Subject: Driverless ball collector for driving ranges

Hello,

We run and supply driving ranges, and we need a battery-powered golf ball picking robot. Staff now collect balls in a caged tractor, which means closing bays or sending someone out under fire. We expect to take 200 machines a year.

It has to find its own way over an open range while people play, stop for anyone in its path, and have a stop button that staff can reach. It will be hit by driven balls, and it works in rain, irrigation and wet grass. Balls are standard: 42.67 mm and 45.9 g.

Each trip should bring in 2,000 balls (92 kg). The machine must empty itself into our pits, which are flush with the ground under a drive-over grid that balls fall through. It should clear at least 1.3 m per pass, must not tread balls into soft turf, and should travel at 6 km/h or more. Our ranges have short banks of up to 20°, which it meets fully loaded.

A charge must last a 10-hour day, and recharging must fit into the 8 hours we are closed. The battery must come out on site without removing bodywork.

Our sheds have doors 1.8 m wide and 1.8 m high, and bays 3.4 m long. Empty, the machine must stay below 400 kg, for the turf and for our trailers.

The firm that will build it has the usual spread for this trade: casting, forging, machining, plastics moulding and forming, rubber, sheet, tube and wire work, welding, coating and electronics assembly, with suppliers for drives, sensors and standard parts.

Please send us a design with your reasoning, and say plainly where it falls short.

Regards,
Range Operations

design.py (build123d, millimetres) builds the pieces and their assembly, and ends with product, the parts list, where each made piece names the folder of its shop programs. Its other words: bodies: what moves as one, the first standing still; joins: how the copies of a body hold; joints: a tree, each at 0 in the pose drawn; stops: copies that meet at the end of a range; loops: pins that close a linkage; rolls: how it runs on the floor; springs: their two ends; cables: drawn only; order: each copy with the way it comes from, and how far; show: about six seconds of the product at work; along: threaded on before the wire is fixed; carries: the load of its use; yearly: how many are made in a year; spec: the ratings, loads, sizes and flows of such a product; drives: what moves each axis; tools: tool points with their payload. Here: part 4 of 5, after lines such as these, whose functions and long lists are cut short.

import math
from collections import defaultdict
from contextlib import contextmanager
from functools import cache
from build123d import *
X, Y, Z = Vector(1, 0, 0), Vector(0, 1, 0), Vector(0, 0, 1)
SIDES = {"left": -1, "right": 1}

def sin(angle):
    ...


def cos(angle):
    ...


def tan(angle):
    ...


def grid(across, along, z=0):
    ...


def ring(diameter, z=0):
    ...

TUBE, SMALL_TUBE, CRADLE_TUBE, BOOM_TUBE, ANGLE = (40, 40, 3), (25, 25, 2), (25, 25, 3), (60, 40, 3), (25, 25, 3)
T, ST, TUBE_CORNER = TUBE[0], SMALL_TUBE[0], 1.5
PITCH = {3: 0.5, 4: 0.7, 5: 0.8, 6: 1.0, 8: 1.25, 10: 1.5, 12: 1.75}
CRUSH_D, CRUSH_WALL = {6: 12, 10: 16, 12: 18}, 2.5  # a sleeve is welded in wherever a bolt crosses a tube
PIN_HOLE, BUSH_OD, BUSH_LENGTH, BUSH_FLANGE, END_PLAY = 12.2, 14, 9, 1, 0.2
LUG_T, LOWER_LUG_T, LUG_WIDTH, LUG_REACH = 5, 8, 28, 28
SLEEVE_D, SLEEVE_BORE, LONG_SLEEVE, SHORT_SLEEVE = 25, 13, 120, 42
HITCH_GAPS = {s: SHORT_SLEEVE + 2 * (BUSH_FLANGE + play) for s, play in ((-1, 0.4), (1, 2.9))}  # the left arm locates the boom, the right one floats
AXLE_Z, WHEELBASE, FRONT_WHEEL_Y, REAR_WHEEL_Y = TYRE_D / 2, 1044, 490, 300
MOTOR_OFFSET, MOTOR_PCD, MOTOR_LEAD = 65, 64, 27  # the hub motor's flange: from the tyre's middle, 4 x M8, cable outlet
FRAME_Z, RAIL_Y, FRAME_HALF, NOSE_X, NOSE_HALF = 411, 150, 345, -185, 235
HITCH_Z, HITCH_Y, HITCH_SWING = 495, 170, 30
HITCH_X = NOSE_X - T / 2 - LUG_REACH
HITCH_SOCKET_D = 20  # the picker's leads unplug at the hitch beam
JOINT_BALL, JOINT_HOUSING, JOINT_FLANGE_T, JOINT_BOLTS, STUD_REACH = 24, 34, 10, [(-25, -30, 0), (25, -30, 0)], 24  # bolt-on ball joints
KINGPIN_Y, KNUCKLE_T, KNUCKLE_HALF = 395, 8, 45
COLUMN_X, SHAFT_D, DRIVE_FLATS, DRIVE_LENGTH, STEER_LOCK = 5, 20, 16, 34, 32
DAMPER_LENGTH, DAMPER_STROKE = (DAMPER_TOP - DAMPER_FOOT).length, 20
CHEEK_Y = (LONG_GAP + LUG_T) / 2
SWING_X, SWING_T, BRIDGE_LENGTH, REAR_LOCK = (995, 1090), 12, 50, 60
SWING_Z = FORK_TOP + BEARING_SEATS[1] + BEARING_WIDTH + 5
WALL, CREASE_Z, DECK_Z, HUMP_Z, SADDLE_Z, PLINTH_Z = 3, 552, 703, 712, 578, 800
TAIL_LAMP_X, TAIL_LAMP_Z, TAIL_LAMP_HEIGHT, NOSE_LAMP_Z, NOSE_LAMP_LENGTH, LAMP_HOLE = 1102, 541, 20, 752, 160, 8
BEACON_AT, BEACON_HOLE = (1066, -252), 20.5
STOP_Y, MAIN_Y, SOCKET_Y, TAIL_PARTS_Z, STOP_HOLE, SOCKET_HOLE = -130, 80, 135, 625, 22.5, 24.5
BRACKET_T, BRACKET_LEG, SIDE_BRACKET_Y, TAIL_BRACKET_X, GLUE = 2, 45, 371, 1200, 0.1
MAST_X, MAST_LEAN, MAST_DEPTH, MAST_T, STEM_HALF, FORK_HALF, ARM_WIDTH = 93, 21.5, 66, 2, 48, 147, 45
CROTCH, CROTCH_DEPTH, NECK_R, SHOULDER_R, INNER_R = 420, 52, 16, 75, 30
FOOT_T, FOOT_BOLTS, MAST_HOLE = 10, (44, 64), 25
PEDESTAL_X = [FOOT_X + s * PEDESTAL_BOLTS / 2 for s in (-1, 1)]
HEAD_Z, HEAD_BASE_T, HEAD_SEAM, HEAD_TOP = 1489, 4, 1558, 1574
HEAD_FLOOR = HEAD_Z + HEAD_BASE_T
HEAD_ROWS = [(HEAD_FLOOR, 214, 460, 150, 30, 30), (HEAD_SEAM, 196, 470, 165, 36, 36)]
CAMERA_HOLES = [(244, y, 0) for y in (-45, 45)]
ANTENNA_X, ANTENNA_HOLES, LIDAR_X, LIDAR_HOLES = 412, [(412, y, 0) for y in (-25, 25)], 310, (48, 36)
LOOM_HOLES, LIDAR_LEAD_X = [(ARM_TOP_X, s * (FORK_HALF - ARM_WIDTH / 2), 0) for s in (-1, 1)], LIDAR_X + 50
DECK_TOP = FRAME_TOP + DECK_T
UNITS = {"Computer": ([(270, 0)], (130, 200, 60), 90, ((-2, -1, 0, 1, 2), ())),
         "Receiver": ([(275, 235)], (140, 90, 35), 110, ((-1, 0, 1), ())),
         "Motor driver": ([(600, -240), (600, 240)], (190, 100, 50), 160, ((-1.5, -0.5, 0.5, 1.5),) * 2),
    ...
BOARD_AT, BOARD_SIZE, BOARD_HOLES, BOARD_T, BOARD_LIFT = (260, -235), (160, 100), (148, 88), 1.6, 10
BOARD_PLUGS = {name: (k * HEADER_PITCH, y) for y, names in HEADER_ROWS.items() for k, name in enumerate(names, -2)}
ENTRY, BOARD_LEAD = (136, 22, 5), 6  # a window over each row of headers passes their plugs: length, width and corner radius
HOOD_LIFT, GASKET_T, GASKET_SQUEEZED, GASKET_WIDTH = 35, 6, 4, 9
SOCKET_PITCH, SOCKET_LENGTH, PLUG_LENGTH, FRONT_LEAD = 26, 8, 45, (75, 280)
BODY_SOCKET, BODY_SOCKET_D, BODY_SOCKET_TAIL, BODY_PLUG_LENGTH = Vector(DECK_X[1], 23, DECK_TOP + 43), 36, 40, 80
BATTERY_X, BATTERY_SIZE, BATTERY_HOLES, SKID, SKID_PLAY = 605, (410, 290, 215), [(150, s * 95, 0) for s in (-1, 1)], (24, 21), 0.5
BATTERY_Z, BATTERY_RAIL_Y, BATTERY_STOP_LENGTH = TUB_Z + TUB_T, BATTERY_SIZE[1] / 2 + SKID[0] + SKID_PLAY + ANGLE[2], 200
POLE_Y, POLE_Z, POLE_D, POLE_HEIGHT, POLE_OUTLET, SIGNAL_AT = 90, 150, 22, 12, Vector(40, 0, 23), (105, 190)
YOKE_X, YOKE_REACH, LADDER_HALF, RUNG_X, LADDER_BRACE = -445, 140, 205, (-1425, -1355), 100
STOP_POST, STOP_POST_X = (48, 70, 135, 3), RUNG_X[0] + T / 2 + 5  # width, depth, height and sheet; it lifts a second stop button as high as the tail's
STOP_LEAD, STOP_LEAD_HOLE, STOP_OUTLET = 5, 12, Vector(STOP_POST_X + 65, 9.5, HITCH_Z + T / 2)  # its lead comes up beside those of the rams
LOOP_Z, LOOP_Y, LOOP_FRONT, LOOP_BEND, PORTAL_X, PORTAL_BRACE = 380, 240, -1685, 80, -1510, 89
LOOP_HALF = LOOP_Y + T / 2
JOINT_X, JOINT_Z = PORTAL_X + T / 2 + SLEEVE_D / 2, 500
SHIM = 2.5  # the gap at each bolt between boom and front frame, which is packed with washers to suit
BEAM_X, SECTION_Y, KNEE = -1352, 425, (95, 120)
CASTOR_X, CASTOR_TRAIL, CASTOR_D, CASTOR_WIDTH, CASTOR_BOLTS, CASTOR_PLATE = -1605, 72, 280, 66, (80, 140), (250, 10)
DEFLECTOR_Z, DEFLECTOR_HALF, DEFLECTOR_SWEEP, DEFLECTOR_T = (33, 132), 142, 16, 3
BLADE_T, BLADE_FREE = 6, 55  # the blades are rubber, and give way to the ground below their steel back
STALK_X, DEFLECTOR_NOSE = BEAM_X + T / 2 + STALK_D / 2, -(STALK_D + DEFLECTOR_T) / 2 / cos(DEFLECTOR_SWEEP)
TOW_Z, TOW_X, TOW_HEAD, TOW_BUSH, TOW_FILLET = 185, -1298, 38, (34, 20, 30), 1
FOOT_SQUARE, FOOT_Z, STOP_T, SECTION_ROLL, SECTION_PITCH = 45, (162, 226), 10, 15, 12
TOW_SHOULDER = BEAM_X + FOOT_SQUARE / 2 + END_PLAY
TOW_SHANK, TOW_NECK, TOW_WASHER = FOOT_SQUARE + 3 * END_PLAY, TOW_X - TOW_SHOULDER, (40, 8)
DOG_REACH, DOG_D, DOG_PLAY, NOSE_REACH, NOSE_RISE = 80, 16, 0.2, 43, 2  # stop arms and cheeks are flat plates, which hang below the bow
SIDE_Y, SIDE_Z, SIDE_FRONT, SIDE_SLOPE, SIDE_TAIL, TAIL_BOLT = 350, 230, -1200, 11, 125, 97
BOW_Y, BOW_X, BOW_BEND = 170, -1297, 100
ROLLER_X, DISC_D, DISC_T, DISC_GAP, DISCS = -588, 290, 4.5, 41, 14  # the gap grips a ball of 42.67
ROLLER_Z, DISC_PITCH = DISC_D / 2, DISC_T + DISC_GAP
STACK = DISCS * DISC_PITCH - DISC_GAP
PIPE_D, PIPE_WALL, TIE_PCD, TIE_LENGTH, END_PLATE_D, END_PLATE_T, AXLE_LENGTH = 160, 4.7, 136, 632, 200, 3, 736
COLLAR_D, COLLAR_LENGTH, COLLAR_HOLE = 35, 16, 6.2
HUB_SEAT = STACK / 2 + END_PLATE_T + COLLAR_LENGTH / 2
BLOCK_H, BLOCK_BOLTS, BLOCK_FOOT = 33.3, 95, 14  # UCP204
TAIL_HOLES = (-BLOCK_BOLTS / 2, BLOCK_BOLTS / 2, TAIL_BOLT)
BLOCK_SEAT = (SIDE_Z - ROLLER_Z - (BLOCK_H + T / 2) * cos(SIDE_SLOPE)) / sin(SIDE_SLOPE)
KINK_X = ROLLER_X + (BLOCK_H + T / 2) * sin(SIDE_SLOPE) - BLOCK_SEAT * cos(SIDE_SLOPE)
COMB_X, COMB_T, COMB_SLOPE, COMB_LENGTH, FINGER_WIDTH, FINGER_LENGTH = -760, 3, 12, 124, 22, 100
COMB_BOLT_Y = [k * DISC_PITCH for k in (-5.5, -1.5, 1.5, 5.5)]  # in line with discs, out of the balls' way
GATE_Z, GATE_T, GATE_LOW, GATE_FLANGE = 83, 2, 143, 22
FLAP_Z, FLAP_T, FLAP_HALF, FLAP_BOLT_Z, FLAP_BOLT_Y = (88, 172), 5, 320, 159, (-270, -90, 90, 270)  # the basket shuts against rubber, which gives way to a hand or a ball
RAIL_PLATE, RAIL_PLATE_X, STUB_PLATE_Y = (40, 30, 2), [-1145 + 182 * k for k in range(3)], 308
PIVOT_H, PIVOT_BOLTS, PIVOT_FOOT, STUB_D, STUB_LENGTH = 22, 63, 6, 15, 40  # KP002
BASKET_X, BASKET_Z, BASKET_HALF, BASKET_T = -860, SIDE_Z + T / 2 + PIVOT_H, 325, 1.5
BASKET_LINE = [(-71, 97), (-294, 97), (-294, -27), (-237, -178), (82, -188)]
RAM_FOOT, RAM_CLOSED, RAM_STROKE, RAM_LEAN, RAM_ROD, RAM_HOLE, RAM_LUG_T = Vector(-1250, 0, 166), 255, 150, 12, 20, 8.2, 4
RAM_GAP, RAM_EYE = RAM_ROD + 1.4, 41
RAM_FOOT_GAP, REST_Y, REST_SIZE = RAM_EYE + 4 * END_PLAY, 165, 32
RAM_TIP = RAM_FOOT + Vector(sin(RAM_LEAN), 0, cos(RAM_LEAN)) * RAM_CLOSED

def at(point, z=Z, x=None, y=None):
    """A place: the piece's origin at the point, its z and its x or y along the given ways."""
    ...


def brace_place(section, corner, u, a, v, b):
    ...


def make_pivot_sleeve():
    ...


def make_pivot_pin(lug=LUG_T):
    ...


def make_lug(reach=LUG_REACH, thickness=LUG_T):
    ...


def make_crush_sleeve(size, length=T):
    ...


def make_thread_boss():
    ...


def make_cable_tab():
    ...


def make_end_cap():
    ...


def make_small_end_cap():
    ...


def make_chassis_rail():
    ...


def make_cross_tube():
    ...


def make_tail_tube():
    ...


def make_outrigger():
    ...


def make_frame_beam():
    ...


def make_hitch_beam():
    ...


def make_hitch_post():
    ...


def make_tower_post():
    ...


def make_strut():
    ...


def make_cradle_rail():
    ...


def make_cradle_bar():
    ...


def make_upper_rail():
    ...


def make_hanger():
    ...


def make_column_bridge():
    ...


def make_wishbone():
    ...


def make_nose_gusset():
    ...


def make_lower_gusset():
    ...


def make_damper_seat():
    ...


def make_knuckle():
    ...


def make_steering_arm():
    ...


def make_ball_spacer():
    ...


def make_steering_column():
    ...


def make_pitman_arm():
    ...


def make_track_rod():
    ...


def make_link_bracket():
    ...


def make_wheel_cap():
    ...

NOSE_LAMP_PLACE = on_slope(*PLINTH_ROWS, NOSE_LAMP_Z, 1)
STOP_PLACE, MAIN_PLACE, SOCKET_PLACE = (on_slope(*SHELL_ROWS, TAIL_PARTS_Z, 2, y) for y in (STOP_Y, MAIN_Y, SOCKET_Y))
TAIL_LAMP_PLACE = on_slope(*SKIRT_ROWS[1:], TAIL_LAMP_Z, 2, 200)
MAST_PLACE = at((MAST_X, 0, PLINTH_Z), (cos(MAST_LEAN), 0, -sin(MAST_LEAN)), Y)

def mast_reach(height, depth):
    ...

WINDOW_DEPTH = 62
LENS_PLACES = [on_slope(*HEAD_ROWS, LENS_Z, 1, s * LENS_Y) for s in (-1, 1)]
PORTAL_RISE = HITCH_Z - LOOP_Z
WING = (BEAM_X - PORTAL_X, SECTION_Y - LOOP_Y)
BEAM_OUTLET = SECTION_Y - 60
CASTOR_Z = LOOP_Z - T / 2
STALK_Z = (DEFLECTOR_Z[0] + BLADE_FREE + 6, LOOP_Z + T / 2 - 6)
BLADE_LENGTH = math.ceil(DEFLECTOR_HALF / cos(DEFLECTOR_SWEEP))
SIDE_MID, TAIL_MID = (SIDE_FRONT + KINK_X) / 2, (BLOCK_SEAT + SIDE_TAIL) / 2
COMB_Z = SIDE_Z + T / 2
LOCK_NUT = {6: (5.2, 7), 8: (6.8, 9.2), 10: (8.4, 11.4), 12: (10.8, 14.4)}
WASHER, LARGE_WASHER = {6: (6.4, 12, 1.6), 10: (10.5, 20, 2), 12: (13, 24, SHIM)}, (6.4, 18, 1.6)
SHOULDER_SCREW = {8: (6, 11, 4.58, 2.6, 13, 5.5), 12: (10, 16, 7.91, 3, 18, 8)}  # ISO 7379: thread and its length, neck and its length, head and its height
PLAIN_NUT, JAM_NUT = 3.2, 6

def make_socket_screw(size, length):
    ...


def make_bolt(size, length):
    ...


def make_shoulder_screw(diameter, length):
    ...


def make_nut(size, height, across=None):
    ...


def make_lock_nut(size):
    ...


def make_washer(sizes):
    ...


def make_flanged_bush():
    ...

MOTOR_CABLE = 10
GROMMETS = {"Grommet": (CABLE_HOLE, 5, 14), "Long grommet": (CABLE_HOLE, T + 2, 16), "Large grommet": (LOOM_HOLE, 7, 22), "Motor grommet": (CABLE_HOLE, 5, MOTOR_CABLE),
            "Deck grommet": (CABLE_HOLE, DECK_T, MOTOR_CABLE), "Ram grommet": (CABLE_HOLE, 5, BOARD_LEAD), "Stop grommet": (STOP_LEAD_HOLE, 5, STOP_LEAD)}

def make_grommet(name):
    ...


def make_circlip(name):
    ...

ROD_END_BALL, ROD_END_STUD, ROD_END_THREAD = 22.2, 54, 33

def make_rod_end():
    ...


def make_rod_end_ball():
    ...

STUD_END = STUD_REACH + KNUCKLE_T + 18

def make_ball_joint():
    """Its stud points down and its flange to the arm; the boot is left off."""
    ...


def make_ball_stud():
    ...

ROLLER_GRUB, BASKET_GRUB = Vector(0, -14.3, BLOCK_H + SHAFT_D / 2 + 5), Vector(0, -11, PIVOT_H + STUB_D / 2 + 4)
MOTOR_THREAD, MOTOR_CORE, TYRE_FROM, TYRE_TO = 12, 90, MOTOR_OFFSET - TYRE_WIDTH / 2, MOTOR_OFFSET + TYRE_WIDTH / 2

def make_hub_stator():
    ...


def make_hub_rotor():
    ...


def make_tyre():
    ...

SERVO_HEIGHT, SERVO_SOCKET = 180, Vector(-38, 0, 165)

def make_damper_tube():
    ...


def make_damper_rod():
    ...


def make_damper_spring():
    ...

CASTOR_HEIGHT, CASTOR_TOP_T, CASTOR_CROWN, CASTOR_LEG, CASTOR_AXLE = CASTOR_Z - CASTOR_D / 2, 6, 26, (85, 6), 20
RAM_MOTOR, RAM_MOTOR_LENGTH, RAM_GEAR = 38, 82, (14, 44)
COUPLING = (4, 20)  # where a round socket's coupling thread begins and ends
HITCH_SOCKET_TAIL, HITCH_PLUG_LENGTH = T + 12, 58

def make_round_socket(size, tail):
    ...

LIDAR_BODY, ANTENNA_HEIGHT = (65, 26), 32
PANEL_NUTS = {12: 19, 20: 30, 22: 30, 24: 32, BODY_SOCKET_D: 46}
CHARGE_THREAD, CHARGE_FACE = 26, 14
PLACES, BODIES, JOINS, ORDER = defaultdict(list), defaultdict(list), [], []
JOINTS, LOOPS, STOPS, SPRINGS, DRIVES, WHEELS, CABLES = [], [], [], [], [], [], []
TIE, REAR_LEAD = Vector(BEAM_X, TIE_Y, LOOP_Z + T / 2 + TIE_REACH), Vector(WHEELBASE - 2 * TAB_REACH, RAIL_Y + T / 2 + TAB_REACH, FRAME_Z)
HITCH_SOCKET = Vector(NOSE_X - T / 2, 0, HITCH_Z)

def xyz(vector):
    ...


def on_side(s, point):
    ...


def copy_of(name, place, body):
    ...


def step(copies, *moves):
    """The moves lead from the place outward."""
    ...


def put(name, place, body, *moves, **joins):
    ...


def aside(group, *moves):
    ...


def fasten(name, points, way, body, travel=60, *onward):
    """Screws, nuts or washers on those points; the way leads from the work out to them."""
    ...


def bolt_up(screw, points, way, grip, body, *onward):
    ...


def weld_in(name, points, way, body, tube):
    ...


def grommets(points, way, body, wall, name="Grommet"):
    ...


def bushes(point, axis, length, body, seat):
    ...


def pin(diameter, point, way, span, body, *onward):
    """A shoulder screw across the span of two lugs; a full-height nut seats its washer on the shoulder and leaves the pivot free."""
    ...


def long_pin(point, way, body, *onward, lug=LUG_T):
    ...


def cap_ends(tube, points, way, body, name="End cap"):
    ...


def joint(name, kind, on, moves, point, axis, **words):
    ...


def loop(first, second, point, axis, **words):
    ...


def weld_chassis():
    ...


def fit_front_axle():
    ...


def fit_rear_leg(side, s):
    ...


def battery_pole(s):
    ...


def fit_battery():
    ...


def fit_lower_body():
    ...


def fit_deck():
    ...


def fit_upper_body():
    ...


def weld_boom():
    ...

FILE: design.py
def weld_front_frame():
    body, level, portal_front = "boom", lambda x, y: Vector(x, y, LOOP_Z), PORTAL_X - T / 2
    sill = put("Portal bar", at(level(PORTAL_X, 0), x=Y), body)
    bumper = put("Bumper loop", at(level(portal_front, 0)), body, Z * 60, weld=[sill])
    put("Castor plate", at((CASTOR_X, 0, CASTOR_Z)), body, Z * -30, weld=[sill, bumper])
    posts = [put("Portal post", at((PORTAL_X, s * LOOP_Y, (LOOP_Z + HITCH_Z) / 2), X, Z), body, Z * 60, weld=[sill]) for s in (-1, 1)]
    top = put("Portal bar", at((PORTAL_X, 0, HITCH_Z), x=Y), body, Z * 60, weld=posts)
    links = {s: put("Frame link", at(level((PORTAL_X + BEAM_X) / 2, s * LOOP_Y)), body, Z * -60, weld=[sill]) for s in (-1, 1)}
    beam = put("Tow beam", at(level(BEAM_X, 0), x=Y), body, Z * -60, weld=links.values())
    put("Tie lug", at(TIE - Y * ((SHIM + LUG_T) / 2), Y, y=Z), body, Z * 60, weld=[beam])
    stalk = put("Deflector stalk", at((STALK_X, 0, sum(STALK_Z) / 2), X, Z), body, X * 60, weld=[beam])
    put("Stalk gusset", at((BEAM_X + T / 2, 0, LOOP_Z - T / 2), -Y, X), body, X * -60, weld=[beam, stalk])
    deflector = put("Deflector", at((STALK_X, 0, DEFLECTOR_Z[0] + BLADE_FREE)), body, Z * -150, weld=[stalk])
    feet, stops = {}, {}
    for s, post in zip((-1, 1), posts):
        out, tow = Y * s, Vector(BEAM_X, s * SECTION_Y, TOW_Z)
        put("Portal brace", brace_place(TUBE, level(portal_front, s * LOOP_Y) + Z * (T / 2), -X, PORTAL_BRACE, Z, PORTAL_RISE), body, Z * 150, weld=[bumper, top, post])
        put("Joint sleeve", at((JOINT_X, s * (LOOP_HALF + LADDER_HALF + SHIM) / 2, JOINT_Z), x=Y), body, Z * 60, weld=[top])
        drop = put("Drop post", at((BEAM_X, s * SECTION_Y, (LOOP_Z + T / 2 + FOOT_Z[1]) / 2), X, Z), body, out * 60, weld=[beam])
        put("Wing brace", brace_place(TUBE, level(BEAM_X - T / 2, s * LOOP_HALF), -X, WING[0], out, WING[1]), body, Z * -60, weld=[links[s], drop])
        put("Knee brace", brace_place(SMALL_TUBE, (BEAM_X, s * (SECTION_Y - T / 2), LOOP_Z - T / 2), -out, KNEE[0], -Z, KNEE[1]), body, X * 60, weld=[beam, drop])
        feet[s] = put("Post foot", at(tow), body, Z * -60, weld=[drop])
        for k in (-1, 1):
            stops[s, k] = put("Roll stop", at((TOW_X - NOSE_REACH + STOP_T / 2, tow.Y, TOW_Z), X * k, y=Z), body, X * 60, weld=[feet[s]])
        cap_ends(drop, [(BEAM_X, s * SECTION_Y, LOOP_Z + T / 2)], Z, body)
        cap_ends(top, [(PORTAL_X, s * LOOP_HALF, HITCH_Z)], out, body)
    for s, k in stops:
        put("Wrapped bush", at((BEAM_X + k * (FOOT_SQUARE / 2 - TOW_FILLET - END_PLAY), s * SECTION_Y, TOW_Z), X * k), body, X * (k * 40), press=[feet[s]])
    for s in (-1, 1):
        wing, ahead = Vector(sin(DEFLECTOR_SWEEP), s * cos(DEFLECTOR_SWEEP)), Vector(-cos(DEFLECTOR_SWEEP), s * sin(DEFLECTOR_SWEEP))
        middle = Vector(STALK_X + DEFLECTOR_NOSE, 0, sum(DEFLECTOR_Z) / 2) + wing * (BLADE_LENGTH / 2) + ahead * (DEFLECTOR_T / 2 + GLUE)
        put("Deflector blade", at(middle, ahead, y=Z), body, ahead * 30, glue=[deflector])
    grommets([level(BEAM_X, 0) + Z * (T / 2)], Z, body, beam)
    grommets([level(BEAM_X + T / 2, s * BEAM_OUTLET) for s in (-1, 1)], X, body, beam, "Ram grommet")
    place, axle = at((CASTOR_X, 0, CASTOR_Z)), Vector(CASTOR_X + CASTOR_TRAIL, 0, CASTOR_D / 2)
    tyre = step([copy_of("Castor top", place, body), copy_of("Castor fork", place, "castor fork"), copy_of("Castor wheel", at(axle, Y), "castor wheel")], Z * -400)[-1]
    fasten("Bolt M10x16", [place.position + p for p in grid(*CASTOR_BOLTS, -CASTOR_TOP_T)], -Z, body, 400)
    joint("castor swivel", "hinge", body, "castor fork", place.position, Z)
    joint("castor wheel", "hinge", "castor fork", "castor wheel", axle, -Y)
    WHEELS.append(["castor wheel", tyre])
    return stops


def build_roller(body, frame, centre, blocks):
    along = lambda y: at(centre + Y * y, Y, X)
    ties = lambda y: [centre + (x, y, z) for x, z, _ in ring(TIE_PCD)]

    def end_plate(k):
        with aside(f"{body} end {k}", Y * (k * 90)):
            plate = put("End plate", at(centre + Y * (k * STACK / 2), Y * k, X), body)
            put("Collar", along(k * HUB_SEAT), body, Y * (k * 30), weld=[plate])

    put("Roller axle", along(0), body)
    end_plate(1)
    bolt_up("Bolt M6x45", [centre + (0, HUB_SEAT, COLLAR_D / 2)], Z, COLLAR_D, body)
    fasten("Tie rod", ties(TIE_LENGTH / 2), Y, body, AXLE_LENGTH)
    fasten("Lock nut M10", ties(STACK / 2 + END_PLATE_T), Y, body, 80)
    discs = []
    for k in range(DISCS):
        y = ((DISCS - 1) / 2 - k) * DISC_PITCH
        if k:
            put("Disc spacer", along(y + DISC_PITCH / 2), body, Y * -(AXLE_LENGTH / 2 + 30 + y + DISC_PITCH))
        discs.append(put("Disc", along(y), body, Y * -(AXLE_LENGTH / 2 + 10 + y)))
    end_plate(-1)
    fasten("Lock nut M10", ties(-STACK / 2 - END_PLATE_T), -Y, body, 80)
    for k, place in blocks.items():
        step([copy_of("Roller block", place, frame), copy_of("Roller insert", place, body)], Y * (k * 50))
        put("Set screw M6x5", place * Pos(ROLLER_GRUB), body, Plane(place).z_dir * 60)
    return discs


def build_basket(body, frame, pivot):
    across = lambda y: at(pivot + Y * y, -Y, X)
    front, top = BASKET_LINE[1]
    wrap = put("Basket wrap", at(pivot), body)
    bar = put("Basket bar", at(pivot + Vector(front, 0, top) + (X - Z) * ((BASKET_T + ST) / 2), x=Y), body, Y * (2 * BASKET_HALF), weld=[wrap])
    for k in (-1, 1):
        side = put("Basket side", across(k * (BASKET_HALF - BASKET_T / 2)), body, Y * (k * 30), weld=[wrap, bar])
        put("Basket stub", at(pivot + Y * (k * BASKET_HALF), Y * k), body, Y * (k * 30), weld=[side])
        put("Ram lug", across(k * (RAM_GAP + RAM_LUG_T) / 2), body, (Z - X) * 60, weld=[wrap])
        rest = put("Basket rest", at(pivot + (front - BASKET_T / 2, k * REST_Y, -PIVOT_H), Y, -X), body, X * -40, weld=[wrap])
    for k in (-1, 1):
        place = at(pivot + (0, k * SIDE_Y, -PIVOT_H), y=Y * -k)
        step([copy_of("Basket block", place, frame), copy_of("Basket insert", place, body)], Y * (k * 40))
        put("Set screw M4x4", place * Pos(BASKET_GRUB), body, Z * 30)
    return rest


def build_section(side, s):
    frame, roller, basket, ram, rod = (f"{side} {name}" for name in ("section", "roller", "basket", "ram", "ram rod"))
    shifted = lambda x, y, z: Vector(x, s * SECTION_Y + y, z)
    tail, normal = Vector(cos(SIDE_SLOPE), 0, -sin(SIDE_SLOPE)), Vector(sin(SIDE_SLOPE), 0, cos(SIDE_SLOPE))
    kinks = {k: shifted(KINK_X, k * SIDE_Y, SIDE_Z) for k in (-1, 1)}
    bow = put("Section bow", at(shifted(SIDE_FRONT + T, 0, SIDE_Z)), frame)
    rails, cheeks = [], []
    for k, kink in kinks.items():
        stub = put("Front stub", at(shifted(SIDE_FRONT + T / 2, k * (BOW_Y + SIDE_Y) / 2, SIDE_Z), x=Y), frame, Z * 60, weld=[bow])
        rails.append(put("Side rail", at(shifted(SIDE_MID, k * SIDE_Y, SIDE_Z), -Y, X), frame, Z * 60, weld=[stub]))
        end = put("Tail rail", at(kink + tail * TAIL_MID, -Y, tail), frame, Y * (k * 60), weld=rails[-1:])
        put("Ram cheek", at(shifted(TOW_X, k * (RAM_FOOT_GAP + RAM_LUG_T) / 2, TOW_Z), -Y, X), frame, X * 60, weld=[bow])
        cheeks.append(put("Tow cheek", at(shifted(TOW_X, k * CHEEK_Y, TOW_Z), -Y, X), frame, (X - Z) * 60, weld=[bow]))
        put("Rail plate", at(shifted(SIDE_FRONT, k * STUB_PLATE_Y, SIDE_Z), -X, Y), frame, X * -10, weld=[stub])
        for x in RAIL_PLATE_X:
            put("Rail plate", at(shifted(x, k * (SIDE_Y + T / 2), SIDE_Z), Y * k, X), frame, Y * (k * 10), weld=rails[-1:])
        weld_in("Crush sleeve M6", [shifted(BASKET_X + j * PIVOT_BOLTS / 2, k * SIDE_Y, SIDE_Z) for j in (-1, 1)], Z, frame, rails[-1])
        weld_in("Crush sleeve M10", [kink + tail * (BLOCK_SEAT + x) for x in TAIL_HOLES], normal, frame, end)
        cap_ends(rails[-1], [shifted(SIDE_FRONT, k * SIDE_Y, SIDE_Z)], -X, frame)
        cap_ends(end, [kink + tail * (2 * TAIL_MID)], tail, frame)
    bar = put("Comb bar", at(shifted(COMB_X, 0, COMB_Z - ST / 2), x=Y), frame, Z * 60, weld=rails)
    weld_in("Short crush sleeve", [shifted(COMB_X, y, COMB_Z - ST / 2) for y in COMB_BOLT_Y], Z, frame, bar)
    posts = [put("Gate post", at(shifted(COMB_X, k * (BASKET_HALF - ST / 2), (COMB_Z - ST + GATE_Z) / 2), X, Z), frame, Z * -60, weld=[bar]) for k in (-1, 1)]
    put("Gate", at(shifted(COMB_X - ST / 2, 0, 0), -X, y=Z), frame, Z * -200, weld=[bar, *posts])
    put("Comb", at(shifted(COMB_X, 0, COMB_Z)), frame, Z * 100)
    bolt_up("Bolt M6x40", [shifted(COMB_X, y, COMB_Z + COMB_T) for y in COMB_BOLT_Y], Z, COMB_T + ST, frame, X * 200)
    axle, pivot = shifted(ROLLER_X, 0, ROLLER_Z), shifted(BASKET_X, 0, BASKET_Z)
    seats = {k: kink + tail * BLOCK_SEAT - normal * (T / 2) for k, kink in kinks.items()}
    with aside(roller, normal * -10, tail * 330):
        discs = build_roller(roller, frame, axle, {k: at(seat, -normal, y=Y * -k) for k, seat in seats.items()})
    feet = [seat + tail * (j * BLOCK_BOLTS / 2) - normal * BLOCK_FOOT for seat in seats.values() for j in (-1, 1)]
    fasten("Washer M10", feet, -normal, frame, 200)
    bolt_up("Bolt M10x70", [p - normal * WASHER[10][2] for p in feet], -normal, WASHER[10][2] + BLOCK_FOOT + T, frame)
    bolt_up("Bolt M10x55", [seat + tail * TAIL_BOLT for seat in seats.values()], -normal, T, frame)  # spare fixings
    foot, tip = (shifted(p.X, 0, p.Z) for p in (RAM_FOOT, RAM_TIP))
    way = (tip - foot).normalized()
    by = step([copy_of("Ram housing", at(foot, way, X), ram), copy_of("Ram rod", at(foot, way, X), rod)], Z * 300)
    pin(8, foot, Y * s, RAM_FOOT_GAP + 2 * RAM_LUG_T, frame)
    with aside(basket, Z * 250):
        rest = build_basket(basket, frame, pivot)
    bolt_up("Bolt M6x70", [pivot + (j * PIVOT_BOLTS / 2, k * SIDE_Y, PIVOT_FOOT - PIVOT_H) for j in (-1, 1) for k in (-1, 1)], Z, PIVOT_FOOT + T, frame)
    pin(8, tip, Y * s, RAM_GAP + 2 * RAM_LUG_T, basket)
    face = COMB_X - ST / 2 - GATE_T
    put("Gate flap", at(shifted(face, 0, 0), -X, y=Z), frame, X * -30, Z * 350)
    seats = [shifted(face - FLAP_T, y, FLAP_BOLT_Z) for y in FLAP_BOLT_Y]
    fasten("Large washer M6", seats, -X, frame, 30, Z * 350)
    fasten("Bolt M6x16", [p - X * LARGE_WASHER[2] for p in seats], -X, frame, 30, Z * 350)
    fasten("Lock nut M6", [p + X * (FLAP_T + GATE_T) for p in seats], X, frame, 25, Z * -200)
    joint(roller, "hinge", frame, roller, axle, -Y)
    joint(basket, "hinge", frame, basket, pivot, Y)
    joint(f"{ram} eye", "hinge", frame, ram, foot, Y)
    joint(ram, "slide", ram, rod, tip, way, range=[0, RAM_STROKE])
    loop(rod, basket, tip, Y)
    DRIVES.append({"joint": ram, "by": by, "rated": 1500, "peak": 1500, "speed": 15, "brake": True})  # its driver limits it to 3.2 A; what brakes it is its self-locking screw
    STOPS.append({"joint": ram, "at": 0, "between": [rest, bow]})
    WHEELS.append([roller, *discs])
    return cheeks


def fit_section(side, s, wings):
    body, section, eye = f"{side} tow pin", f"{side} section", Vector(TOW_X, s * SECTION_Y, TOW_Z)
    with aside(body, X * 120):
        shank = put("Tow pin", at((TOW_SHOULDER, eye.Y, TOW_Z), X, y=Y), body)
        sleeve = put("Pivot sleeve", at(eye, Y), body, Y * LONG_SLEEVE, weld=[shank])
        arms = {k: put("Stop arm", at(eye + Y * (k * (LONG_SLEEVE - STOP_T) / 2), -Y, X), body, Y * (k * 30), weld=[sleeve]) for k in (-1, 1)}
        bushes(eye, Y, LONG_SLEEVE, body, sleeve)
    end = Vector(TOW_SHOULDER - TOW_SHANK, eye.Y, TOW_Z)
    put("Tow washer", at(end, -X), body, X * -40)
    fasten("Bolt M12x30", [end - X * TOW_WASHER[1]], -X, body)
    with aside(section, X * 125, Y * (s * 900)):
        cheeks = build_section(side, s)
    long_pin(eye, Y * s, section)
    dogs = [fasten("Socket screw M10x12", [eye + (DOG_REACH, k * LONG_SLEEVE / 2, 0)], Y * k, body, 30)[0] for k in (-1, 1)]
    joint(f"{side} roll", "hinge", "boom", body, eye, X, range=[-SECTION_ROLL, SECTION_ROLL])
    joint(f"{side} pitch", "hinge", body, section, eye, -Y, range=[-SECTION_PITCH, SECTION_PITCH])
    STOPS.extend({"joint": f"{side} roll", "at": -k * SECTION_ROLL, "between": [arm, wings[s, k]]} for k, arm in arms.items())
    STOPS.extend({"joint": f"{side} pitch", "at": k * SECTION_PITCH, "between": [cheek, dog]} for k, cheek, dog in zip((-1, 1), cheeks, dogs))


def fit_picker(hitch):
    with aside("picker", X * -200):
        arms = weld_boom()
        with aside("front frame", X * -200):
            wings = weld_front_frame()
        for s in (-1, 1):
            put("Washer M12", at((JOINT_X, s * LADDER_HALF, JOINT_Z), Y * s), "boom", Z * 40)
            bolt_up("Socket screw M12x110", [(JOINT_X, s * LOOP_HALF, JOINT_Z)], Y * s, LOOP_HALF - LADDER_HALF + T, "boom")
        put("Washer M12", at(TIE - Y * (SHIM / 2), Y), "boom", X * 200)
        bolt_up("Bolt M12x30", [TIE + Y * (SHIM / 2 + LUG_T)], Y, SHIM + 2 * LUG_T, "boom")
        for side, s in SIDES.items():
            fit_section(side, s, wings)
    for s, gap in HITCH_GAPS.items():
        pin(12, Vector(HITCH_X, s * HITCH_Y, HITCH_Z), Y * s, gap + 2 * LUG_T, "chassis")
    put("Hitch plug", at(HITCH_SOCKET, -X), "chassis", X * -40, Z * 200)
    joint("hitch", "hinge", "chassis", "boom", (HITCH_X, 0, HITCH_Z), Y, range=[-HITCH_SWING, HITCH_SWING])
    STOPS.extend({"joint": "hitch", "at": k * HITCH_SWING, "between": [arms[0], hitch]} for k in (-1, 1))


# Harness

def cable(diameter, *runs, finish="black rubber"):
    """A run is a body and the corners of the cable's way on it; from one run to the next the cable hangs free."""
    through = []
    for body, *corners in runs:
        corners = [Vector(c) for c in corners]
        legs = [b - a for a, b in zip(corners, corners[1:])]
        cuts = [0, *(5 * diameter * tan(a.get_angle(b) / 2) for a, b in zip(legs, legs[1:])), 0]
        room = [min(1, leg.length / max(a + b, 1)) for leg, a, b in zip(legs, cuts, cuts[1:])]
        cuts = [cut * min(a, b) for cut, a, b in zip(cuts, [1, *room], [*room, 1])]
        for corner, leg, a, b in zip(corners, legs, cuts, cuts[1:]):
            way = leg.normalized()
            through += [[body, xyz(corner + way * reach), xyz(way)] for reach in ((a, leg.length - b) if leg.length - a - b > 2 else (a,))]
    CABLES.append({"d": diameter, "finish": finish, "through": through})


def socket(name, end, k, lane=None, copy=0, lead=30):
    """The way out of the plug in a unit's socket, k pitches off its middle, and up to a lane."""
    (x, y), (length, _, height) = UNITS[name][0][copy], UNITS[name][1]
    tip = Vector(x + end * (length / 2 + PLUG_LENGTH), y + k * SOCKET_PITCH, DECK_TOP + height / 2)
    bend = tip + X * (end * lead)
    return [tip, bend, *([Vector(bend.X, bend.Y, lane)] if lane else [])]


def plug(name, lane):
    x, y = (a + b for a, b in zip(BOARD_AT, BOARD_PLUGS[name]))
    return [(x, y, DECK_TOP + BOARD_LIFT + BOARD_T), (x, y, lane)]


CONTACTS = ("Charge", "Main", "Antenna", "Right headlight", "Lidar", "Nose lamp", "Camera", "Left headlight", "Beacon", "Stop")
BODY_LANE = SADDLE_Z - WALL - 10


def contact(name, end, lane):
    """The way out of the body's socket (-1) or its plug (1), and up to a lane."""
    angle = 360 * CONTACTS.index(name) / len(CONTACTS)
    tip = BODY_SOCKET + (BODY_PLUG_LENGTH if end > 0 else -BODY_SOCKET_TAIL, 12 * sin(angle), 12 * cos(angle))
    bend = tip + X * (end * (45 - 15 * cos(angle)))
    return [tip, bend, Vector(bend.X, bend.Y, lane)]


def round_pedestal(s, lane):
    return [(PEDESTAL_X[1] + 40, s * y, lane) for y in (RAIL_Y + 20, RAIL_Y - 80)]


def link(diameter, *ways, finish="black rubber"):
    """A cable on the chassis: the way out of its source, corners, and the way out of its load."""
    cable(diameter, ["chassis", *ways[0], *ways[1:-1], *ways[-1][::-1]], finish=finish)


def behind(place, depth, lead=30):
    return [(place * Pos(0, 0, -z)).position for z in (depth, depth + lead)]


def lay_supply():
    for s, k, colour in ((-1, -1, "red"), (1, 2, "black")):
        outlet = (battery_pole(s) * Pos(POLE_OUTLET)).position
        link(12, [outlet, (outlet.X, s * 195, outlet.Z), (outlet.X, s * 195, 549)], socket("Fuse block", 1, k, 549, lead=40), finish=f"{colour} rubber")
    for fuse, pole in ((-3, -0.5), (-2, 0.5)):
        link(12, socket("Fuse block", 1, fuse, lead=20), socket("Contactor", -1, pole, lead=20), finish="red rubber")
    for copy, s in enumerate((-1, 1)):
        for fuse, pole, lead, colour in ((3, -1.5, 30, "red"), (2, -0.5, 42, "black")):
            link(8, socket("Fuse block", -1, s * fuse, lead=lead), socket("Motor driver", -1, s * pole, copy=copy, lead=lead + 55), finish=f"{colour} rubber")
    for s, name in ((-1, "Converter 24 V"), (1, "Converter 12 V")):
        link(6, socket("Fuse block", -1, s, 542, lead=24), (PEDESTAL_X[1] + 20, s * 150, 542), socket(name, 1, -s, 542))
    link(8, socket("Fuse block", 1, 3, lead=20), socket("Charge diode", -1, -0.5, lead=20))
    link(8, socket("Charge diode", -1, 0.5, 536), contact("Charge", -1, 536))
    tip = Vector(BATTERY_X + BATTERY_SIZE[0] / 2 + PLUG_LENGTH, SIGNAL_AT[0], BATTERY_Z + SIGNAL_AT[1])
    link(4, [tip, tip + X * 17, (tip.X + 17, tip.Y, 525)], contact("Main", -1, 525))
    link(BOARD_LEAD, socket("Converter 24 V", 1, -1, 514), plug("24 V", 514))
    link(5, socket("Converter 12 V", 1, 0, 514, lead=20), *round_pedestal(1, 514), socket("Computer", -1, 2, 514))
    link(4, socket("Converter 12 V", 1, 1), socket("Receiver", -1, 0))
    link(4, socket("Receiver", -1, -1, 521), *round_pedestal(1, 521), socket("Computer", -1, 1, 521))
    link(3, socket("Receiver", -1, 1, 530), (300, 170, 530), (600, 30, 530), contact("Antenna", -1, 530))
    link(5, socket("Computer", -1, -1, 530), contact("Camera", -1, 530))
    link(4, socket("Computer", -1, 0, 530), contact("Lidar", -1, 530))
    link(BOARD_LEAD, plug("Computer", 521), (185, -215, 521), *round_pedestal(-1, 521), socket("Computer", -1, -2, 521))
    link(BOARD_LEAD, plug("Contactor", 521), socket("Contactor", -1, -1.5, 521))
    link(BOARD_LEAD, plug("Stop", 514), (560, 0, 514), contact("Stop", -1, 514))
    link(BOARD_LEAD, plug("Body", 528), (560, -10, 521), contact("Beacon", -1, 521))
    for copy, (side, s) in enumerate(SIDES.items()):
        link(BOARD_LEAD, plug(f"{side.title()} drives", 535), socket("Motor driver", 1, -0.5 * s, 535, copy))
    link(BOARD_LEAD, plug("Tail lamp", 514), (780, -140, 514), (1000, -60, 514), (1110, 70, 514), (1170, 200, TAIL_LAMP_Z), behind(TAIL_LAMP_PLACE, -GLUE))


def lay_body_leads():
    link(4, contact("Main", 1, 540), (1100, MAIN_Y, 540), behind(MAIN_PLACE, 45))
    link(8, contact("Charge", 1, 550), (1100, 105, 550), behind(SOCKET_PLACE, 30, 40))
    link(6, contact("Stop", 1, 552), (1100, -100, 552), behind(STOP_PLACE, 45))
    link(4, contact("Beacon", 1, 600), (985, BEACON_AT[1], 650), [(*BEACON_AT, HUMP_Z - 16), (*BEACON_AT, 650)])
    link(4, contact("Nose lamp", 1, BODY_LANE), (260, 23, BODY_LANE), (60, 20, 660), behind(NOSE_LAMP_PLACE, 0, 35))


def lay_drive_leads(side, s):
    copy, out, p = (s + 1) // 2, Y * s, lambda x, y, z: Vector(x, s * y, z)
    flange = p(0, FRONT_WHEEL_Y - MOTOR_OFFSET, AXLE_Z + MOTOR_LEAD)
    cable(MOTOR_CABLE, ["chassis", *socket("Motor driver", -1, 1.5 * s, 548, copy, 40), p(*FRONT_LEAD, 548), p(*FRONT_LEAD, 370), p(135, 285, 290)],
          [f"{side} knuckle", p(90, 375, 235), p(90, 375, flange.Z), flange - out * 50, flange])
    flange, tab = p(WHEELBASE, REAR_WHEEL_Y - MOTOR_OFFSET, AXLE_Z + MOTOR_LEAD), on_side(s, REAR_LEAD)
    cable(MOTOR_CABLE, ["chassis", *socket("Motor driver", 1, -1.5 * s, copy=copy), p(820, 165, 470), p(950, 165, 470), tab + Z * 59, tab - Z * 40, p(950, 165, 320)],
          [f"{side} fork", flange - out * 73 + Z * 60, flange - out * 73, flange])  # its loop lies beside the battery's way out
    tip = p(WHEELBASE, REAR_WHEEL_Y, SWING_Z + SWING_T) + SERVO_SOCKET
    cable(7, ["chassis", *socket("Motor driver", 1, 0.5 * s, BODY_LANE, copy, 40), p(890, 270, BODY_LANE)], [f"{side} carrier", tip + (-50, 0, -30), tip - X * 35, tip])
    y, way, lane = 3.5 * s, Vector(sin(RAM_LEAN), 0, cos(RAM_LEAN)), 511 + 4 * s
    link(BOARD_LEAD, plug(f"{side.title()} ram", lane), (215, -172 + 5 * s, lane), (-105, -172 + 5 * s, lane), (-105, y, HITCH_Z), [HITCH_SOCKET + (HITCH_SOCKET_TAIL, y, 0)])
    gland, tail = RAM_FOOT + out * SECTION_Y + way * (RAM_GEAR[1] + RAM_MOTOR_LENGTH) + Y.cross(way) * RAM_MOTOR, HITCH_SOCKET + (-HITCH_PLUG_LENGTH, y, 0)
    cable(BOARD_LEAD, ["chassis", tail, tail - X * 10],
          ["boom", (YOKE_X + T + 5, y, HITCH_Z), (BEAM_X, y, HITCH_Z + 10), (BEAM_X, y, LOOP_Z - 10), p(BEAM_X - 12, BEAM_OUTLET, LOOP_Z), p(BEAM_X + 35, BEAM_OUTLET, LOOP_Z)],
          [f"{side} ram", gland + way * 50 - out * 45, gland + way * 50, gland])


def lay_mast_leads():
    def up_the_mast(s, across, depth):
        z, arm, crotch = MAST_DEPTH / 2 + depth, s * (FORK_HALF - ARM_WIDTH / 2) + across, CROTCH + CROTCH_DEPTH / 2
        inside = [(across, mast_reach(PLINTH_Z + FOOT_T / 2, z), z), (across, crotch, z), (arm, crotch, z), (arm, mast_reach(HEAD_SEAM - 12 + depth, z), z)]
        foot, *rest = [(MAST_PLACE * Pos(point)).position for point in inside]
        return [(foot.X, foot.Y, BODY_LANE), foot, *rest]

    front, level = HEAD_ROWS[1][1] + WINDOW_DEPTH - GLUE, HEAD_FLOOR + 24
    link(5, contact("Camera", 1, BODY_LANE), *up_the_mast(-1, -4, -4), (330, -60, HEAD_SEAM - 16), [(front, -18, level), (front + 30, -18, level)])
    eye = HEAD_Z - LIDAR_BODY[1] / 2 - 2
    link(4, contact("Lidar", 1, BODY_LANE), *up_the_mast(1, 4, -4), [(LIDAR_X + LIDAR_BODY[0] / 2, 0, eye), (LIDAR_LEAD_X, 0, eye), (LIDAR_LEAD_X, 0, HEAD_SEAM - 16)])
    link(3, contact("Antenna", 1, BODY_LANE), *up_the_mast(1, 4, 4), (ANTENNA_X - 10, 95, level + 10), [(ANTENNA_X, 40, level - 8), (ANTENNA_X, 60, level - 8)])
    for (side, s), place, (across, depth) in zip(SIDES.items(), LENS_PLACES, ((-4, 4), (0, 0))):
        link(4, contact(f"{side.title()} headlight", 1, BODY_LANE), *up_the_mast(s, across, depth), behind(place, 24, 60))


def assemble():
    hitch = weld_chassis()
    fit_front_axle()
    for side, s in SIDES.items():
        fit_rear_leg(side, s)
    fit_lower_body()
    fit_deck()
    fit_upper_body()
    fit_battery()
    fit_picker(hitch)
    lay_supply()
    lay_body_leads()
    lay_mast_leads()
    for side, s in SIDES.items():
        lay_drive_leads(side, s)
    tip = Vector(COLUMN_X, 0, DECK_TOP) + SERVO_SOCKET
    link(7, socket("Motor driver", -1, -0.5, tip.Z), (tip.X - 40, -200, tip.Z), [tip, tip - X * 40])
    tail = HITCH_SOCKET + (-HITCH_PLUG_LENGTH, 0, -5)
    cable(STOP_LEAD, ["chassis", tail, tail - X * 10],
          ["boom", (YOKE_X + T + 5, 0, HITCH_Z - 5), STOP_OUTLET - Z * 30, STOP_OUTLET + Z * 45, (STOP_OUTLET.X, 0, TAIL_PARTS_Z), (STOP_POST_X + 45, 0, TAIL_PARTS_Z)])


assemble()


GREY, BLACK, WHITE, ZINC, ALUMINIUM = "#58595a paint", "#1e1e1f paint", "#f0f0ee plastic", "zinc steel", "aluminium"
STEEL, STRONG_STEEL, ALLOY, STAINLESS = "mild steel S235", "structural steel S355", "aluminium 6061-T6", "stainless steel 304"


def made(material, finish, *names):
    return {name: {"folder": name.lower().replace(" ", "_"), "material": material, "finish": finish} for name in names}


def bought(name, material, finish, grams, *threads):
    return {"bought": name, "material": material, "finish": finish, "grams": grams, **({"threads": list(threads)} if threads else {})}


def thread(male, size, start, end, pitch=None):
    return {"male": male, "d": size, "pitch": pitch or PITCH[size], "from": xyz(start), "to": xyz(end)}


def tapped_holes(size, depth, points, way=Z):
    return [thread(False, size, p, Vector(p) + way * depth) for p in points]


STANDARDS = {"Socket screw": "ISO4762", "Button screw": "ISO7380", "Set screw": "ISO4026", "Bolt": "ISO4017", "Nut": "ISO4032", "Jam nut": "ISO4035", "Lock nut": "ISO7040", "Washer": "ISO7089", "Clinch nut": "CLINCH"}
HUB_MOTOR = "geared hub motor wheel 320 x 110, 48 V 800 W, 5:1 planetary, with encoder and 24 V spring brake"
SERVO = "steering servo actuator 48 V 200 W, 100:1, CAN, with absolute encoder and brake"
DAMPER = f"coil-over damper {DAMPER_LENGTH:.0f} long, stroke 40, spring 60 N/mm on a threaded seat"  # a helper spring keeps it seated at full droop
ROD_END = "lined spherical rod end in heat-treated alloy steel, M12 stud, 12 bore, 40 kN"
BALL_JOINT = "bolt-on suspension ball joint, sealed, 24 ball, forged M12 stud, 25 kN"
BEARING = "sealed ball bearing 6305-2RS, 25 x 62 x 17"
ROLLER_BLOCK = "sealed pillow block bearing UCP204 for a 20 shaft"
BASKET_BLOCK = "sealed pillow block bearing KP002 for a 15 shaft"
CASTOR = "swivel castor, top plate 175 x 110, 280 x 66 pneumatic, 200 kg"
RAM = "electric linear actuator 24 V, 1500 N, 15 mm/s, stroke 150, with end switches and position sensor"
LIDAR = "360 degree hybrid solid-state lidar 12 V 7 W, Ethernet, IP67"
BEACON = "LED beacon 24 V 3 W, M20 stud"
STOP_BUTTON = "one-piece emergency stop switch M22, latching, 2 NC 10 A, IP67"
MAIN_BUTTON = "one-piece main switch M22, push on and push off, 1 NO 5 A, IP67"
UNIT_NAMES = {"Computer": ("fanless perception computer 12 V 40 W, with modem", 1800), "Receiver": ("RTK satellite receiver with inertial unit 12 V 3 W", 450),
              "Motor driver": ("two-channel brushless motor driver 48 V 2 x 30 A, CAN, with two 8 A servo outlets and pass-through brake terminals", 1100), "Converter 24 V": ("DC converter 48 V to 24 V 15 A", 550),
              "Converter 12 V": ("DC converter 48 V to 12 V 10 A", 550), "Contactor": ("DC contactor 200 A with precharge, coil 24 V", 550), "Charge diode": ("ideal diode module 60 V 30 A", 200),
              "Fuse block": ("fuse block 58 V, main fuse 150 A, 2 x 80 A on a switched bar, 30, 10 and 5 A, with return bar", 900)}

PIECES = {
    **made(STEEL, BLACK, "Frame beam", "Chassis rail", "Outrigger", "Cross tube", "Tail tube", "Hitch post", "Tower post", "Strut", "Cradle bar", "Cradle rail", "Column bridge", "Upper rail",
           "Hanger", "Lug", "Lower lug", "Small end cap", "Pivot sleeve", "Wishbone", "Nose gusset", "Lower gusset", "Thread boss", "Cable tab", "Damper seat", "Track rod", "Pedestal leg",
           "Link bracket", "Link plate", "Swing plate", "Carrier cheek", "Carrier web", "Damper bridge", "Damper lug", "Side bracket", "Tail bracket", "Socket bracket"),
    **made(STEEL, GREY, "Hitch beam", "End cap", "Boom tube", "Yoke bar", "Ladder rung", "Yoke arm", "Yoke brace", "Hitch sleeve", "Half rung", "Ladder rail", "Ladder brace",
           "Portal bar", "Bumper loop", "Castor plate", "Portal post", "Frame link", "Tow beam", "Deflector", "Portal brace", "Joint sleeve", "Drop post",
           "Wing brace", "Knee brace", "Post foot", "Tie lug", "Stop post", "Stalk gusset", "Section bow", "Front stub", "Side rail", "Tail rail", "Rail plate", "Ram cheek", "Comb bar", "Short crush sleeve", "Gate post", "Gate",
           "Basket wrap", "Basket side", "Basket bar", "Basket rest", "Basket stub", "Ram lug", "Tub", "Tub front", "Tub rear", "Battery rail", "Battery stop", "Battery door",
           *(f"Crush sleeve M{size}" for size in CRUSH_D)),
    "Hitch lug": {**made(STEEL, GREY, "Lug")["Lug"]},
    **made(STEEL, "#727374 paint", "Mast foot", "Mast front", "Mast left", "Mast right", "Mast inner", "Mast back", "Head base"),
    **made(STEEL, "#2c2c2d paint", "End plate", "Collar"),
    **made(STEEL, ZINC, "Knuckle", "Steering arm", "Pitman arm", "Roller axle", "Mast spacer", "Ball spacer", "Tow washer"),
    **made(STRONG_STEEL, GREY, "Roll stop", "Tow cheek", "Comb", "Deflector stalk"),
    **made(STRONG_STEEL, BLACK, "Tow pin", "Stop arm"),
    **made(STRONG_STEEL, ZINC, "Steering column"),
    **made("steel C45", ZINC, "Spindle", "Pivot pin", "Long pivot pin"),
    **made(ALLOY, ALUMINIUM, "Fork leg", "Fork top", "Spindle housing"),
    **made("aluminium 5052-H32", ALUMINIUM, "Deck"),
    **made(STAINLESS, STAINLESS, "Guard hoop", "Deep guard hoop", "Guard ring"),
    **made("ASA", WHITE, "Shell", "Head cover", "Head lid"),
    **made("ASA", "#d8d8d6 plastic", "Side panel"),
    **made("ASA", "#505152 plastic", "Front skirt", "Rear skirt", "Antenna window", "Board hood"),
    **made("foam", "black foam", "Hood gasket", "Head gasket"),
    **made("rubber EPDM", "#58595a rubber", "Deflector blade", "Gate flap"),
    **made("PP", WHITE, "Wheel cap"),
    **made("HDPE", "#1c1c1d plastic", "Disc"),
    **made("PVC", "#1c1c1d plastic", "Disc spacer"),
    **made("FR4", "green", "Controller board"),
    **{name: {"bought": name.replace(kind, standard)} for name in PLACES for kind, standard in STANDARDS.items() if name.startswith(kind + " M")},
    "Large washer M6": bought("large or penny washer ISO7093 M6, 18 x 1.6, zinc steel", "steel", ZINC, 3),
    **{f"Sealing screw M{d}x{length}": bought(f"sealing screw M{d} x {length} with an O-ring under its head", "stainless steel", STAINLESS, grams, thread(True, d, (0, 0, 0), Z * -length))
       for d, length, grams in ((3, 8, 0.6), (4, 12, 1.5))},
    **{f"Pin nut M{d}": bought(f"full-height nylon-insert lock nut M{d}, ISO 7040, class 8", "steel", ZINC, grams, thread(False, d, (0, 0, 0), Z * LOCK_NUT[d][1])) for d, grams in ((6, 3), (10, 12))},
    **{f"Shoulder screw {d}x{length}": bought(f"shoulder screw {d} x {length}, M{size}, ISO 7379, 12.9, zinc flake", "alloy steel 12.9", ZINC, grams, thread(True, size, Z * -neck, Z * -tail))
       for d, length, grams in ((8, 30, 19), (8, 50, 27), (12, 35, 53), (12, 55, 71), (12, 60, 75)) for size, tail, _, neck, *_ in [SHOULDER_SCREW[d]]},
    "Tie rod": {"bought": f"ROD M10x{TIE_LENGTH}"},

    "Bearing inner": bought(BEARING, "bearing steel", "bright steel", 70),
    "Bearing outer": bought(BEARING, "bearing steel", "bright steel", 160),
    "Circlip": bought("shaft circlip DIN 471 25 x 1.2, groove 23.9 x 1.3", "spring steel", "blackened steel", 2),
    "Pin circlip": bought("shaft circlip DIN 471 12 x 1, groove 11.5 x 1.1", "spring steel", "blackened steel", 0.5),
    "Flanged bush": bought("flanged composite bush 12 x 14 x 9, flange 20", "steel with bronze and PTFE lining", ZINC, 4),
    "Wrapped bush": bought("PTFE-lined plain bearing, 30 bore, 34 outside, 20 long", "steel with bronze and PTFE lining", ZINC, 30),
    **{f"Standoff M{d}x{length}": bought(f"male-female hexagon standoff M{d} x {length} + {2 * d}", "brass", "brass", grams, thread(True, d, (0, 0, 0), Z * (-2 * d)), *tapped_holes(d, 2 * d, [Z * length], -Z))
       for d, length, grams in ((3, BOARD_LIFT, 2), (3, HOOD_LIFT, 7), (4, 75, 27))},
    **{f"Panel nut M{d}": bought(f"panel nut M{d} x 1.5", "PA6", "grey plastic", 3, thread(False, d, (0, 0, 0), Z * JAM_NUT, 1.5)) for d in PANEL_NUTS},
    **{name: bought(f"slit push-in cable grommet for a {hole} hole, {length} long, bore {bore}", "EPDM rubber", "black rubber", 1 + hole * length // 80) for name, (hole, length, bore) in GROMMETS.items()},
    "Cable entry": bought(f"split push-in cable entry for a {ENTRY[0]} x {ENTRY[1]} window, 5 leads of {BOARD_LEAD}, IP65", "EPDM rubber", "black rubber", 25),
    "Ball joint": bought(BALL_JOINT, "forged steel", ZINC, 230),
    "Ball stud": bought(BALL_JOINT, "alloy steel", "bright steel", 105, thread(True, 12, Z * -STUD_END, Z * (-STUD_REACH - KNUCKLE_T + 2))),
    "Rod end": bought(ROD_END, "steel", ZINC, 59, thread(True, 12, Z * -ROD_END_STUD, Z * (ROD_END_THREAD - ROD_END_STUD))),
    "Rod end ball": bought(ROD_END, "bearing steel", "chrome", 26),
    "Roller block": bought(ROLLER_BLOCK, "cast iron", BLACK, 590),
    "Roller insert": bought(ROLLER_BLOCK, "bearing steel", "bright steel", 72, thread(False, 6, ROLLER_GRUB - Z * 5, ROLLER_GRUB - Z)),
    "Basket block": bought(BASKET_BLOCK, "zinc", ZINC, 100),
    "Basket insert": bought(BASKET_BLOCK, "bearing steel", "bright steel", 30, thread(False, 4, BASKET_GRUB - Z * 4, BASKET_GRUB - Z * 0.5)),
    "Hub stator": bought(HUB_MOTOR, "steel and copper", "#8a8b8c paint", 5200, *tapped_holes(8, MOTOR_THREAD, ring(MOTOR_PCD))),
    "Hub rotor": bought(HUB_MOTOR, "aluminium and steel", ALUMINIUM, 5800),
    "Tyre": bought(HUB_MOTOR, "rubber", "black rubber", 3400),
    "Servo case": bought(SERVO, "aluminium and steel", BLACK, 2700),
    "Servo output": bought(SERVO, "steel", "bright steel", 150),
    "Damper tube": bought(DAMPER, "steel", BLACK, 450),
    "Damper rod": bought(DAMPER, "steel", BLACK, 300),
    "Damper spring": bought(DAMPER, "spring steel", "#8e1c1c paint", 350),
    "Castor top": bought(CASTOR, "steel", ZINC, 1300),
    "Castor fork": bought(CASTOR, "steel", ZINC, 3000),
    "Castor wheel": bought(CASTOR, "rubber on a steel rim", "black rubber", 2400),
    "Ram housing": bought(RAM, "aluminium and steel", ALUMINIUM, 800),
    "Ram rod": bought(RAM, "stainless steel", "chrome", 340),
    "Battery": bought("LiFePO4 battery 51.2 V 105 Ah with protection board, thermistors, remote switch input and touch-proof keyed poles, sealed to IP67", "cells in a steel case", BLACK, 45000, *tapped_holes(8, MOTOR_THREAD, BATTERY_HOLES)),
    "Battery plug": bought("touch-proof keyed battery plug, right-angled, latching, 200 A, for 35 mm2", "PA6", "orange plastic", 70),
    **{f"{name} {half}": bought(f"round {half} M{d}, keyed, {contacts}, IP67", "PA6 and brass", "black plastic", grams, *threads)
       for name, d, tail, contacts, grams in (("Body", BODY_SOCKET_D, BODY_SOCKET_TAIL, "hybrid, with 30 A, signal, Ethernet and coaxial contacts", 120), ("Hitch", HITCH_SOCKET_D, HITCH_SOCKET_TAIL, "12 poles, 8 A", 35))
       for half, threads in (("socket", [thread(True, d, (0, 0, 0), Z * -tail, 1.5), thread(True, d, Z * COUPLING[0], Z * COUPLING[1], 1.5)]), ("plug", [thread(False, d, Z * (COUPLING[0] + 2), Z * COUPLING[1], 1.5)]))},
    **{name: bought(f"{title}, sealed to IP65", "aluminium", "#38393a paint", grams) for name, (title, grams) in UNIT_NAMES.items()},
    "Lidar": bought(LIDAR, "aluminium", ALUMINIUM, 220, *tapped_holes(3, 5, grid(*LIDAR_HOLES), -Z)),
    "Lidar dome": bought(LIDAR, "PC", "#23262e plastic", 45),
    "Camera": bought("180 degree stereo camera 12 V 5 W, Ethernet, IP67", "aluminium and glass", "#26272a plastic", 420, *tapped_holes(4, 8, [(x, y, HEAD_FLOOR) for x, y, _ in CAMERA_HOLES])),
    "Antenna": bought("RTK satellite antenna, 80 mm, IP67", "ASA", "white plastic", 160, *tapped_holes(4, 8, [(x - ANTENNA_X, y, 0) for x, y, _ in ANTENNA_HOLES])),
    "Headlight": bought("LED lamp M12, 24 V 3 W, IP67, with its seal", "aluminium", "#26272a plastic", 8, thread(True, 12, (0, 0, 0), Z * -14, 1.5)),
    "Nose lamp": bought("LED light bar 160 mm, 24 V 1 W", "PC", "#a51d2a plastic", 8),
    "Tail lamp": bought("LED light strip 20 mm, 24 V 6 W", "PVC", "#a51d2a plastic", 60),
    "Beacon base": bought(BEACON, "ABS", "black plastic", 70, thread(True, 20, (0, 0, 0), Z * -16, 1.5)),
    "Beacon lens": bought(BEACON, "PC", "#a51d2a plastic", 60),
    "Stop switch": bought(STOP_BUTTON, "PA6", "yellow plastic", 42, thread(True, 22, (0, 0, 0), Z * -14, 1.5)),
    "Stop button": bought(STOP_BUTTON, "PA6", "red plastic", 14),
    "Main switch": bought(MAIN_BUTTON, "PA6", "black plastic", 42, thread(True, 22, (0, 0, 0), Z * -14, 1.5)),
    "Main button": bought(MAIN_BUTTON, "PA6", "green plastic", 3),
    "Charge socket": bought("charge socket M24, two sunk poles and a pilot pair, 58 V 30 A, IP67", "PA6", "black plastic", 35, thread(True, 24, (0, 0, 0), Z * -14, 1.5), thread(True, CHARGE_THREAD, Z * 4, Z * CHARGE_FACE, 1.5)),
    "Charge cap": bought("sealing screw cap for the charge socket, on a tether, IP67", "PA6", "black plastic", 8, thread(False, CHARGE_THREAD, Z * 5, Z * CHARGE_FACE, 1.5)),
}
LEVEL = {f"{side} front damper": 0 for side in SIDES}
TURN_RADIUS, TURN_COLUMN = 1800, 24  # a turn about a point on the rollers' axle line, and the column's angle for it
TURN = {"steering": TURN_COLUMN, **{f"{side} rear steering": round(math.degrees(math.atan2(WHEELBASE - ROLLER_X, TURN_RADIUS - s * REAR_WHEEL_Y)), 1) for side, s in SIDES.items()}}

if __name__ == "__main__":
    assembly = Compound(children=[
        *[place * make_frame_beam() for place in PLACES["Frame beam"]],  # Frame beam
        *[place * make_chassis_rail() for place in PLACES["Chassis rail"]],  # Chassis rail
        *[place * make_outrigger() for place in PLACES["Outrigger"]],  # Outrigger
        *[place * make_cross_tube() for place in PLACES["Cross tube"]],  # Cross tube
        PLACES["Tail tube"][0] * make_tail_tube(),  # Tail tube-1
        *[place * make_crush_sleeve(6) for place in PLACES["Crush sleeve M6"]],  # Crush sleeve M6
        *[place * make_thread_boss() for place in PLACES["Thread boss"]],  # Thread boss
        *[place * make_cable_tab() for place in PLACES["Cable tab"]],  # Cable tab
        *[place * make_hitch_post() for place in PLACES["Hitch post"]],  # Hitch post
        PLACES["Hitch beam"][0] * make_hitch_beam(),  # Hitch beam-1
        *[place * make_tower_post() for place in PLACES["Tower post"]],  # Tower post
        *[place * make_strut() for place in PLACES["Strut"]],  # Strut
        *[place * make_cradle_bar() for place in PLACES["Cradle bar"]],  # Cradle bar
        *[place * make_cradle_rail() for place in PLACES["Cradle rail"]],  # Cradle rail
        PLACES["Column bridge"][0] * make_column_bridge(),  # Column bridge-1
        *[place * make_upper_rail() for place in PLACES["Upper rail"]],  # Upper rail
        *[place * make_hanger() for place in PLACES["Hanger"]],  # Hanger
        *[place * make_lug(LUG_REACH, LOWER_LUG_T) for place in PLACES["Lower lug"]],  # Lower lug
        *[place * make_lug() for place in PLACES["Lug"]],  # Lug
        *[place * make_link_bracket() for place in PLACES["Link bracket"]],  # Link bracket
        *[place * make_lug() for place in PLACES["Hitch lug"]],  # Hitch lug
        *[place * make_end_cap() for place in PLACES["End cap"]],  # End cap
        *[place * make_small_end_cap() for place in PLACES["Small end cap"]],  # Small end cap
        *[place * make_flanged_bush() for place in PLACES["Flanged bush"]],  # Flanged bush
        PLACES["Hitch socket"][0] * make_round_socket(HITCH_SOCKET_D, HITCH_SOCKET_TAIL),  # Hitch socket-1
        *[place * make_nut(20, JAM_NUT, PANEL_NUTS[20]) for place in PLACES["Panel nut M20"]],  # Panel nut M20
        *[place * make_grommet("Motor grommet") for place in PLACES["Motor grommet"]],  # Motor grommet
        PLACES["Steering column"][0] * make_steering_column(),  # Steering column-1
        PLACES["Pitman arm"][0] * make_pitman_arm(),  # Pitman arm-1
        *[place * make_pivot_sleeve() for place in PLACES["Pivot sleeve"]],  # Pivot sleeve
        *[place * make_wishbone() for place in PLACES["Wishbone"]],  # Wishbone
        *[place * make_lower_gusset() for place in PLACES["Lower gusset"]],  # Lower gusset
        *[place * make_damper_seat() for place in PLACES["Damper seat"]],  # Damper seat
        *[place * make_pivot_pin(LOWER_LUG_T) for place in PLACES["Long pivot pin"]],  # Long pivot pin
        *[place * make_circlip("Pin circlip") for place in PLACES["Pin circlip"]],  # Pin circlip
        *[place * make_nose_gusset() for place in PLACES["Nose gusset"]],  # Nose gusset
        *[place * make_pivot_pin() for place in PLACES["Pivot pin"]],  # Pivot pin
        *[place * make_damper_tube() for place in PLACES["Damper tube"]],  # Damper tube
        *[place * make_damper_rod() for place in PLACES["Damper rod"]],  # Damper rod
        *[place * make_damper_spring() for place in PLACES["Damper spring"]],  # Damper spring
        *[place * make_shoulder_screw(12, 35) for place in PLACES["Shoulder screw 12x35"]],  # Shoulder screw 12x35
        *[place * make_washer(WASHER[10]) for place in PLACES["Washer M10"]],  # Washer M10
        *[place * make_lock_nut(10) for place in PLACES["Pin nut M10"]],  # Pin nut M10
        *[place * make_track_rod() for place in PLACES["Track rod"]],  # Track rod
        *[place * make_rod_end() for place in PLACES["Rod end"]],  # Rod end
        *[place * make_rod_end_ball() for place in PLACES["Rod end ball"]],  # Rod end ball
        *[place * make_nut(12, JAM_NUT) for place in PLACES["Jam nut M12"]],  # Jam nut M12
        *[place * make_knuckle() for place in PLACES["Knuckle"]],  # Knuckle
        *[place * make_steering_arm() for place in PLACES["Steering arm"]],  # Steering arm
        *[place * make_grommet("Deck grommet") for place in PLACES["Deck grommet"]],  # Deck grommet
        *[place * make_hub_stator() for place in PLACES["Hub stator"]],  # Hub stator
        *[place * make_hub_rotor() for place in PLACES["Hub rotor"]],  # Hub rotor
        *[place * make_tyre() for place in PLACES["Tyre"]],  # Tyre
        *[place * make_bolt(8, 20) for place in PLACES["Bolt M8x20"]],  # Bolt M8x20
        *[place * make_wheel_cap() for place in PLACES["Wheel cap"]],  # Wheel cap
        *[place * make_ball_joint() for place in PLACES["Ball joint"]],  # Ball joint
        *[place * make_ball_stud() for place in PLACES["Ball stud"]],  # Ball stud
        *[place * make_lock_nut(12) for place in PLACES["Lock nut M12"]],  # Lock nut M12
        *[place * make_bolt(10, 30) for place in PLACES["Bolt M10x30"]],  # Bolt M10x30
        *[place * make_lock_nut(10) for place in PLACES["Lock nut M10"]],  # Lock nut M10
        *[place * make_ball_spacer() for place in PLACES["Ball spacer"]],  # Ball spacer
        *[place * make_socket_screw(12, 50) for place in PLACES["Socket screw M12x50"]],  # Socket screw M12x50
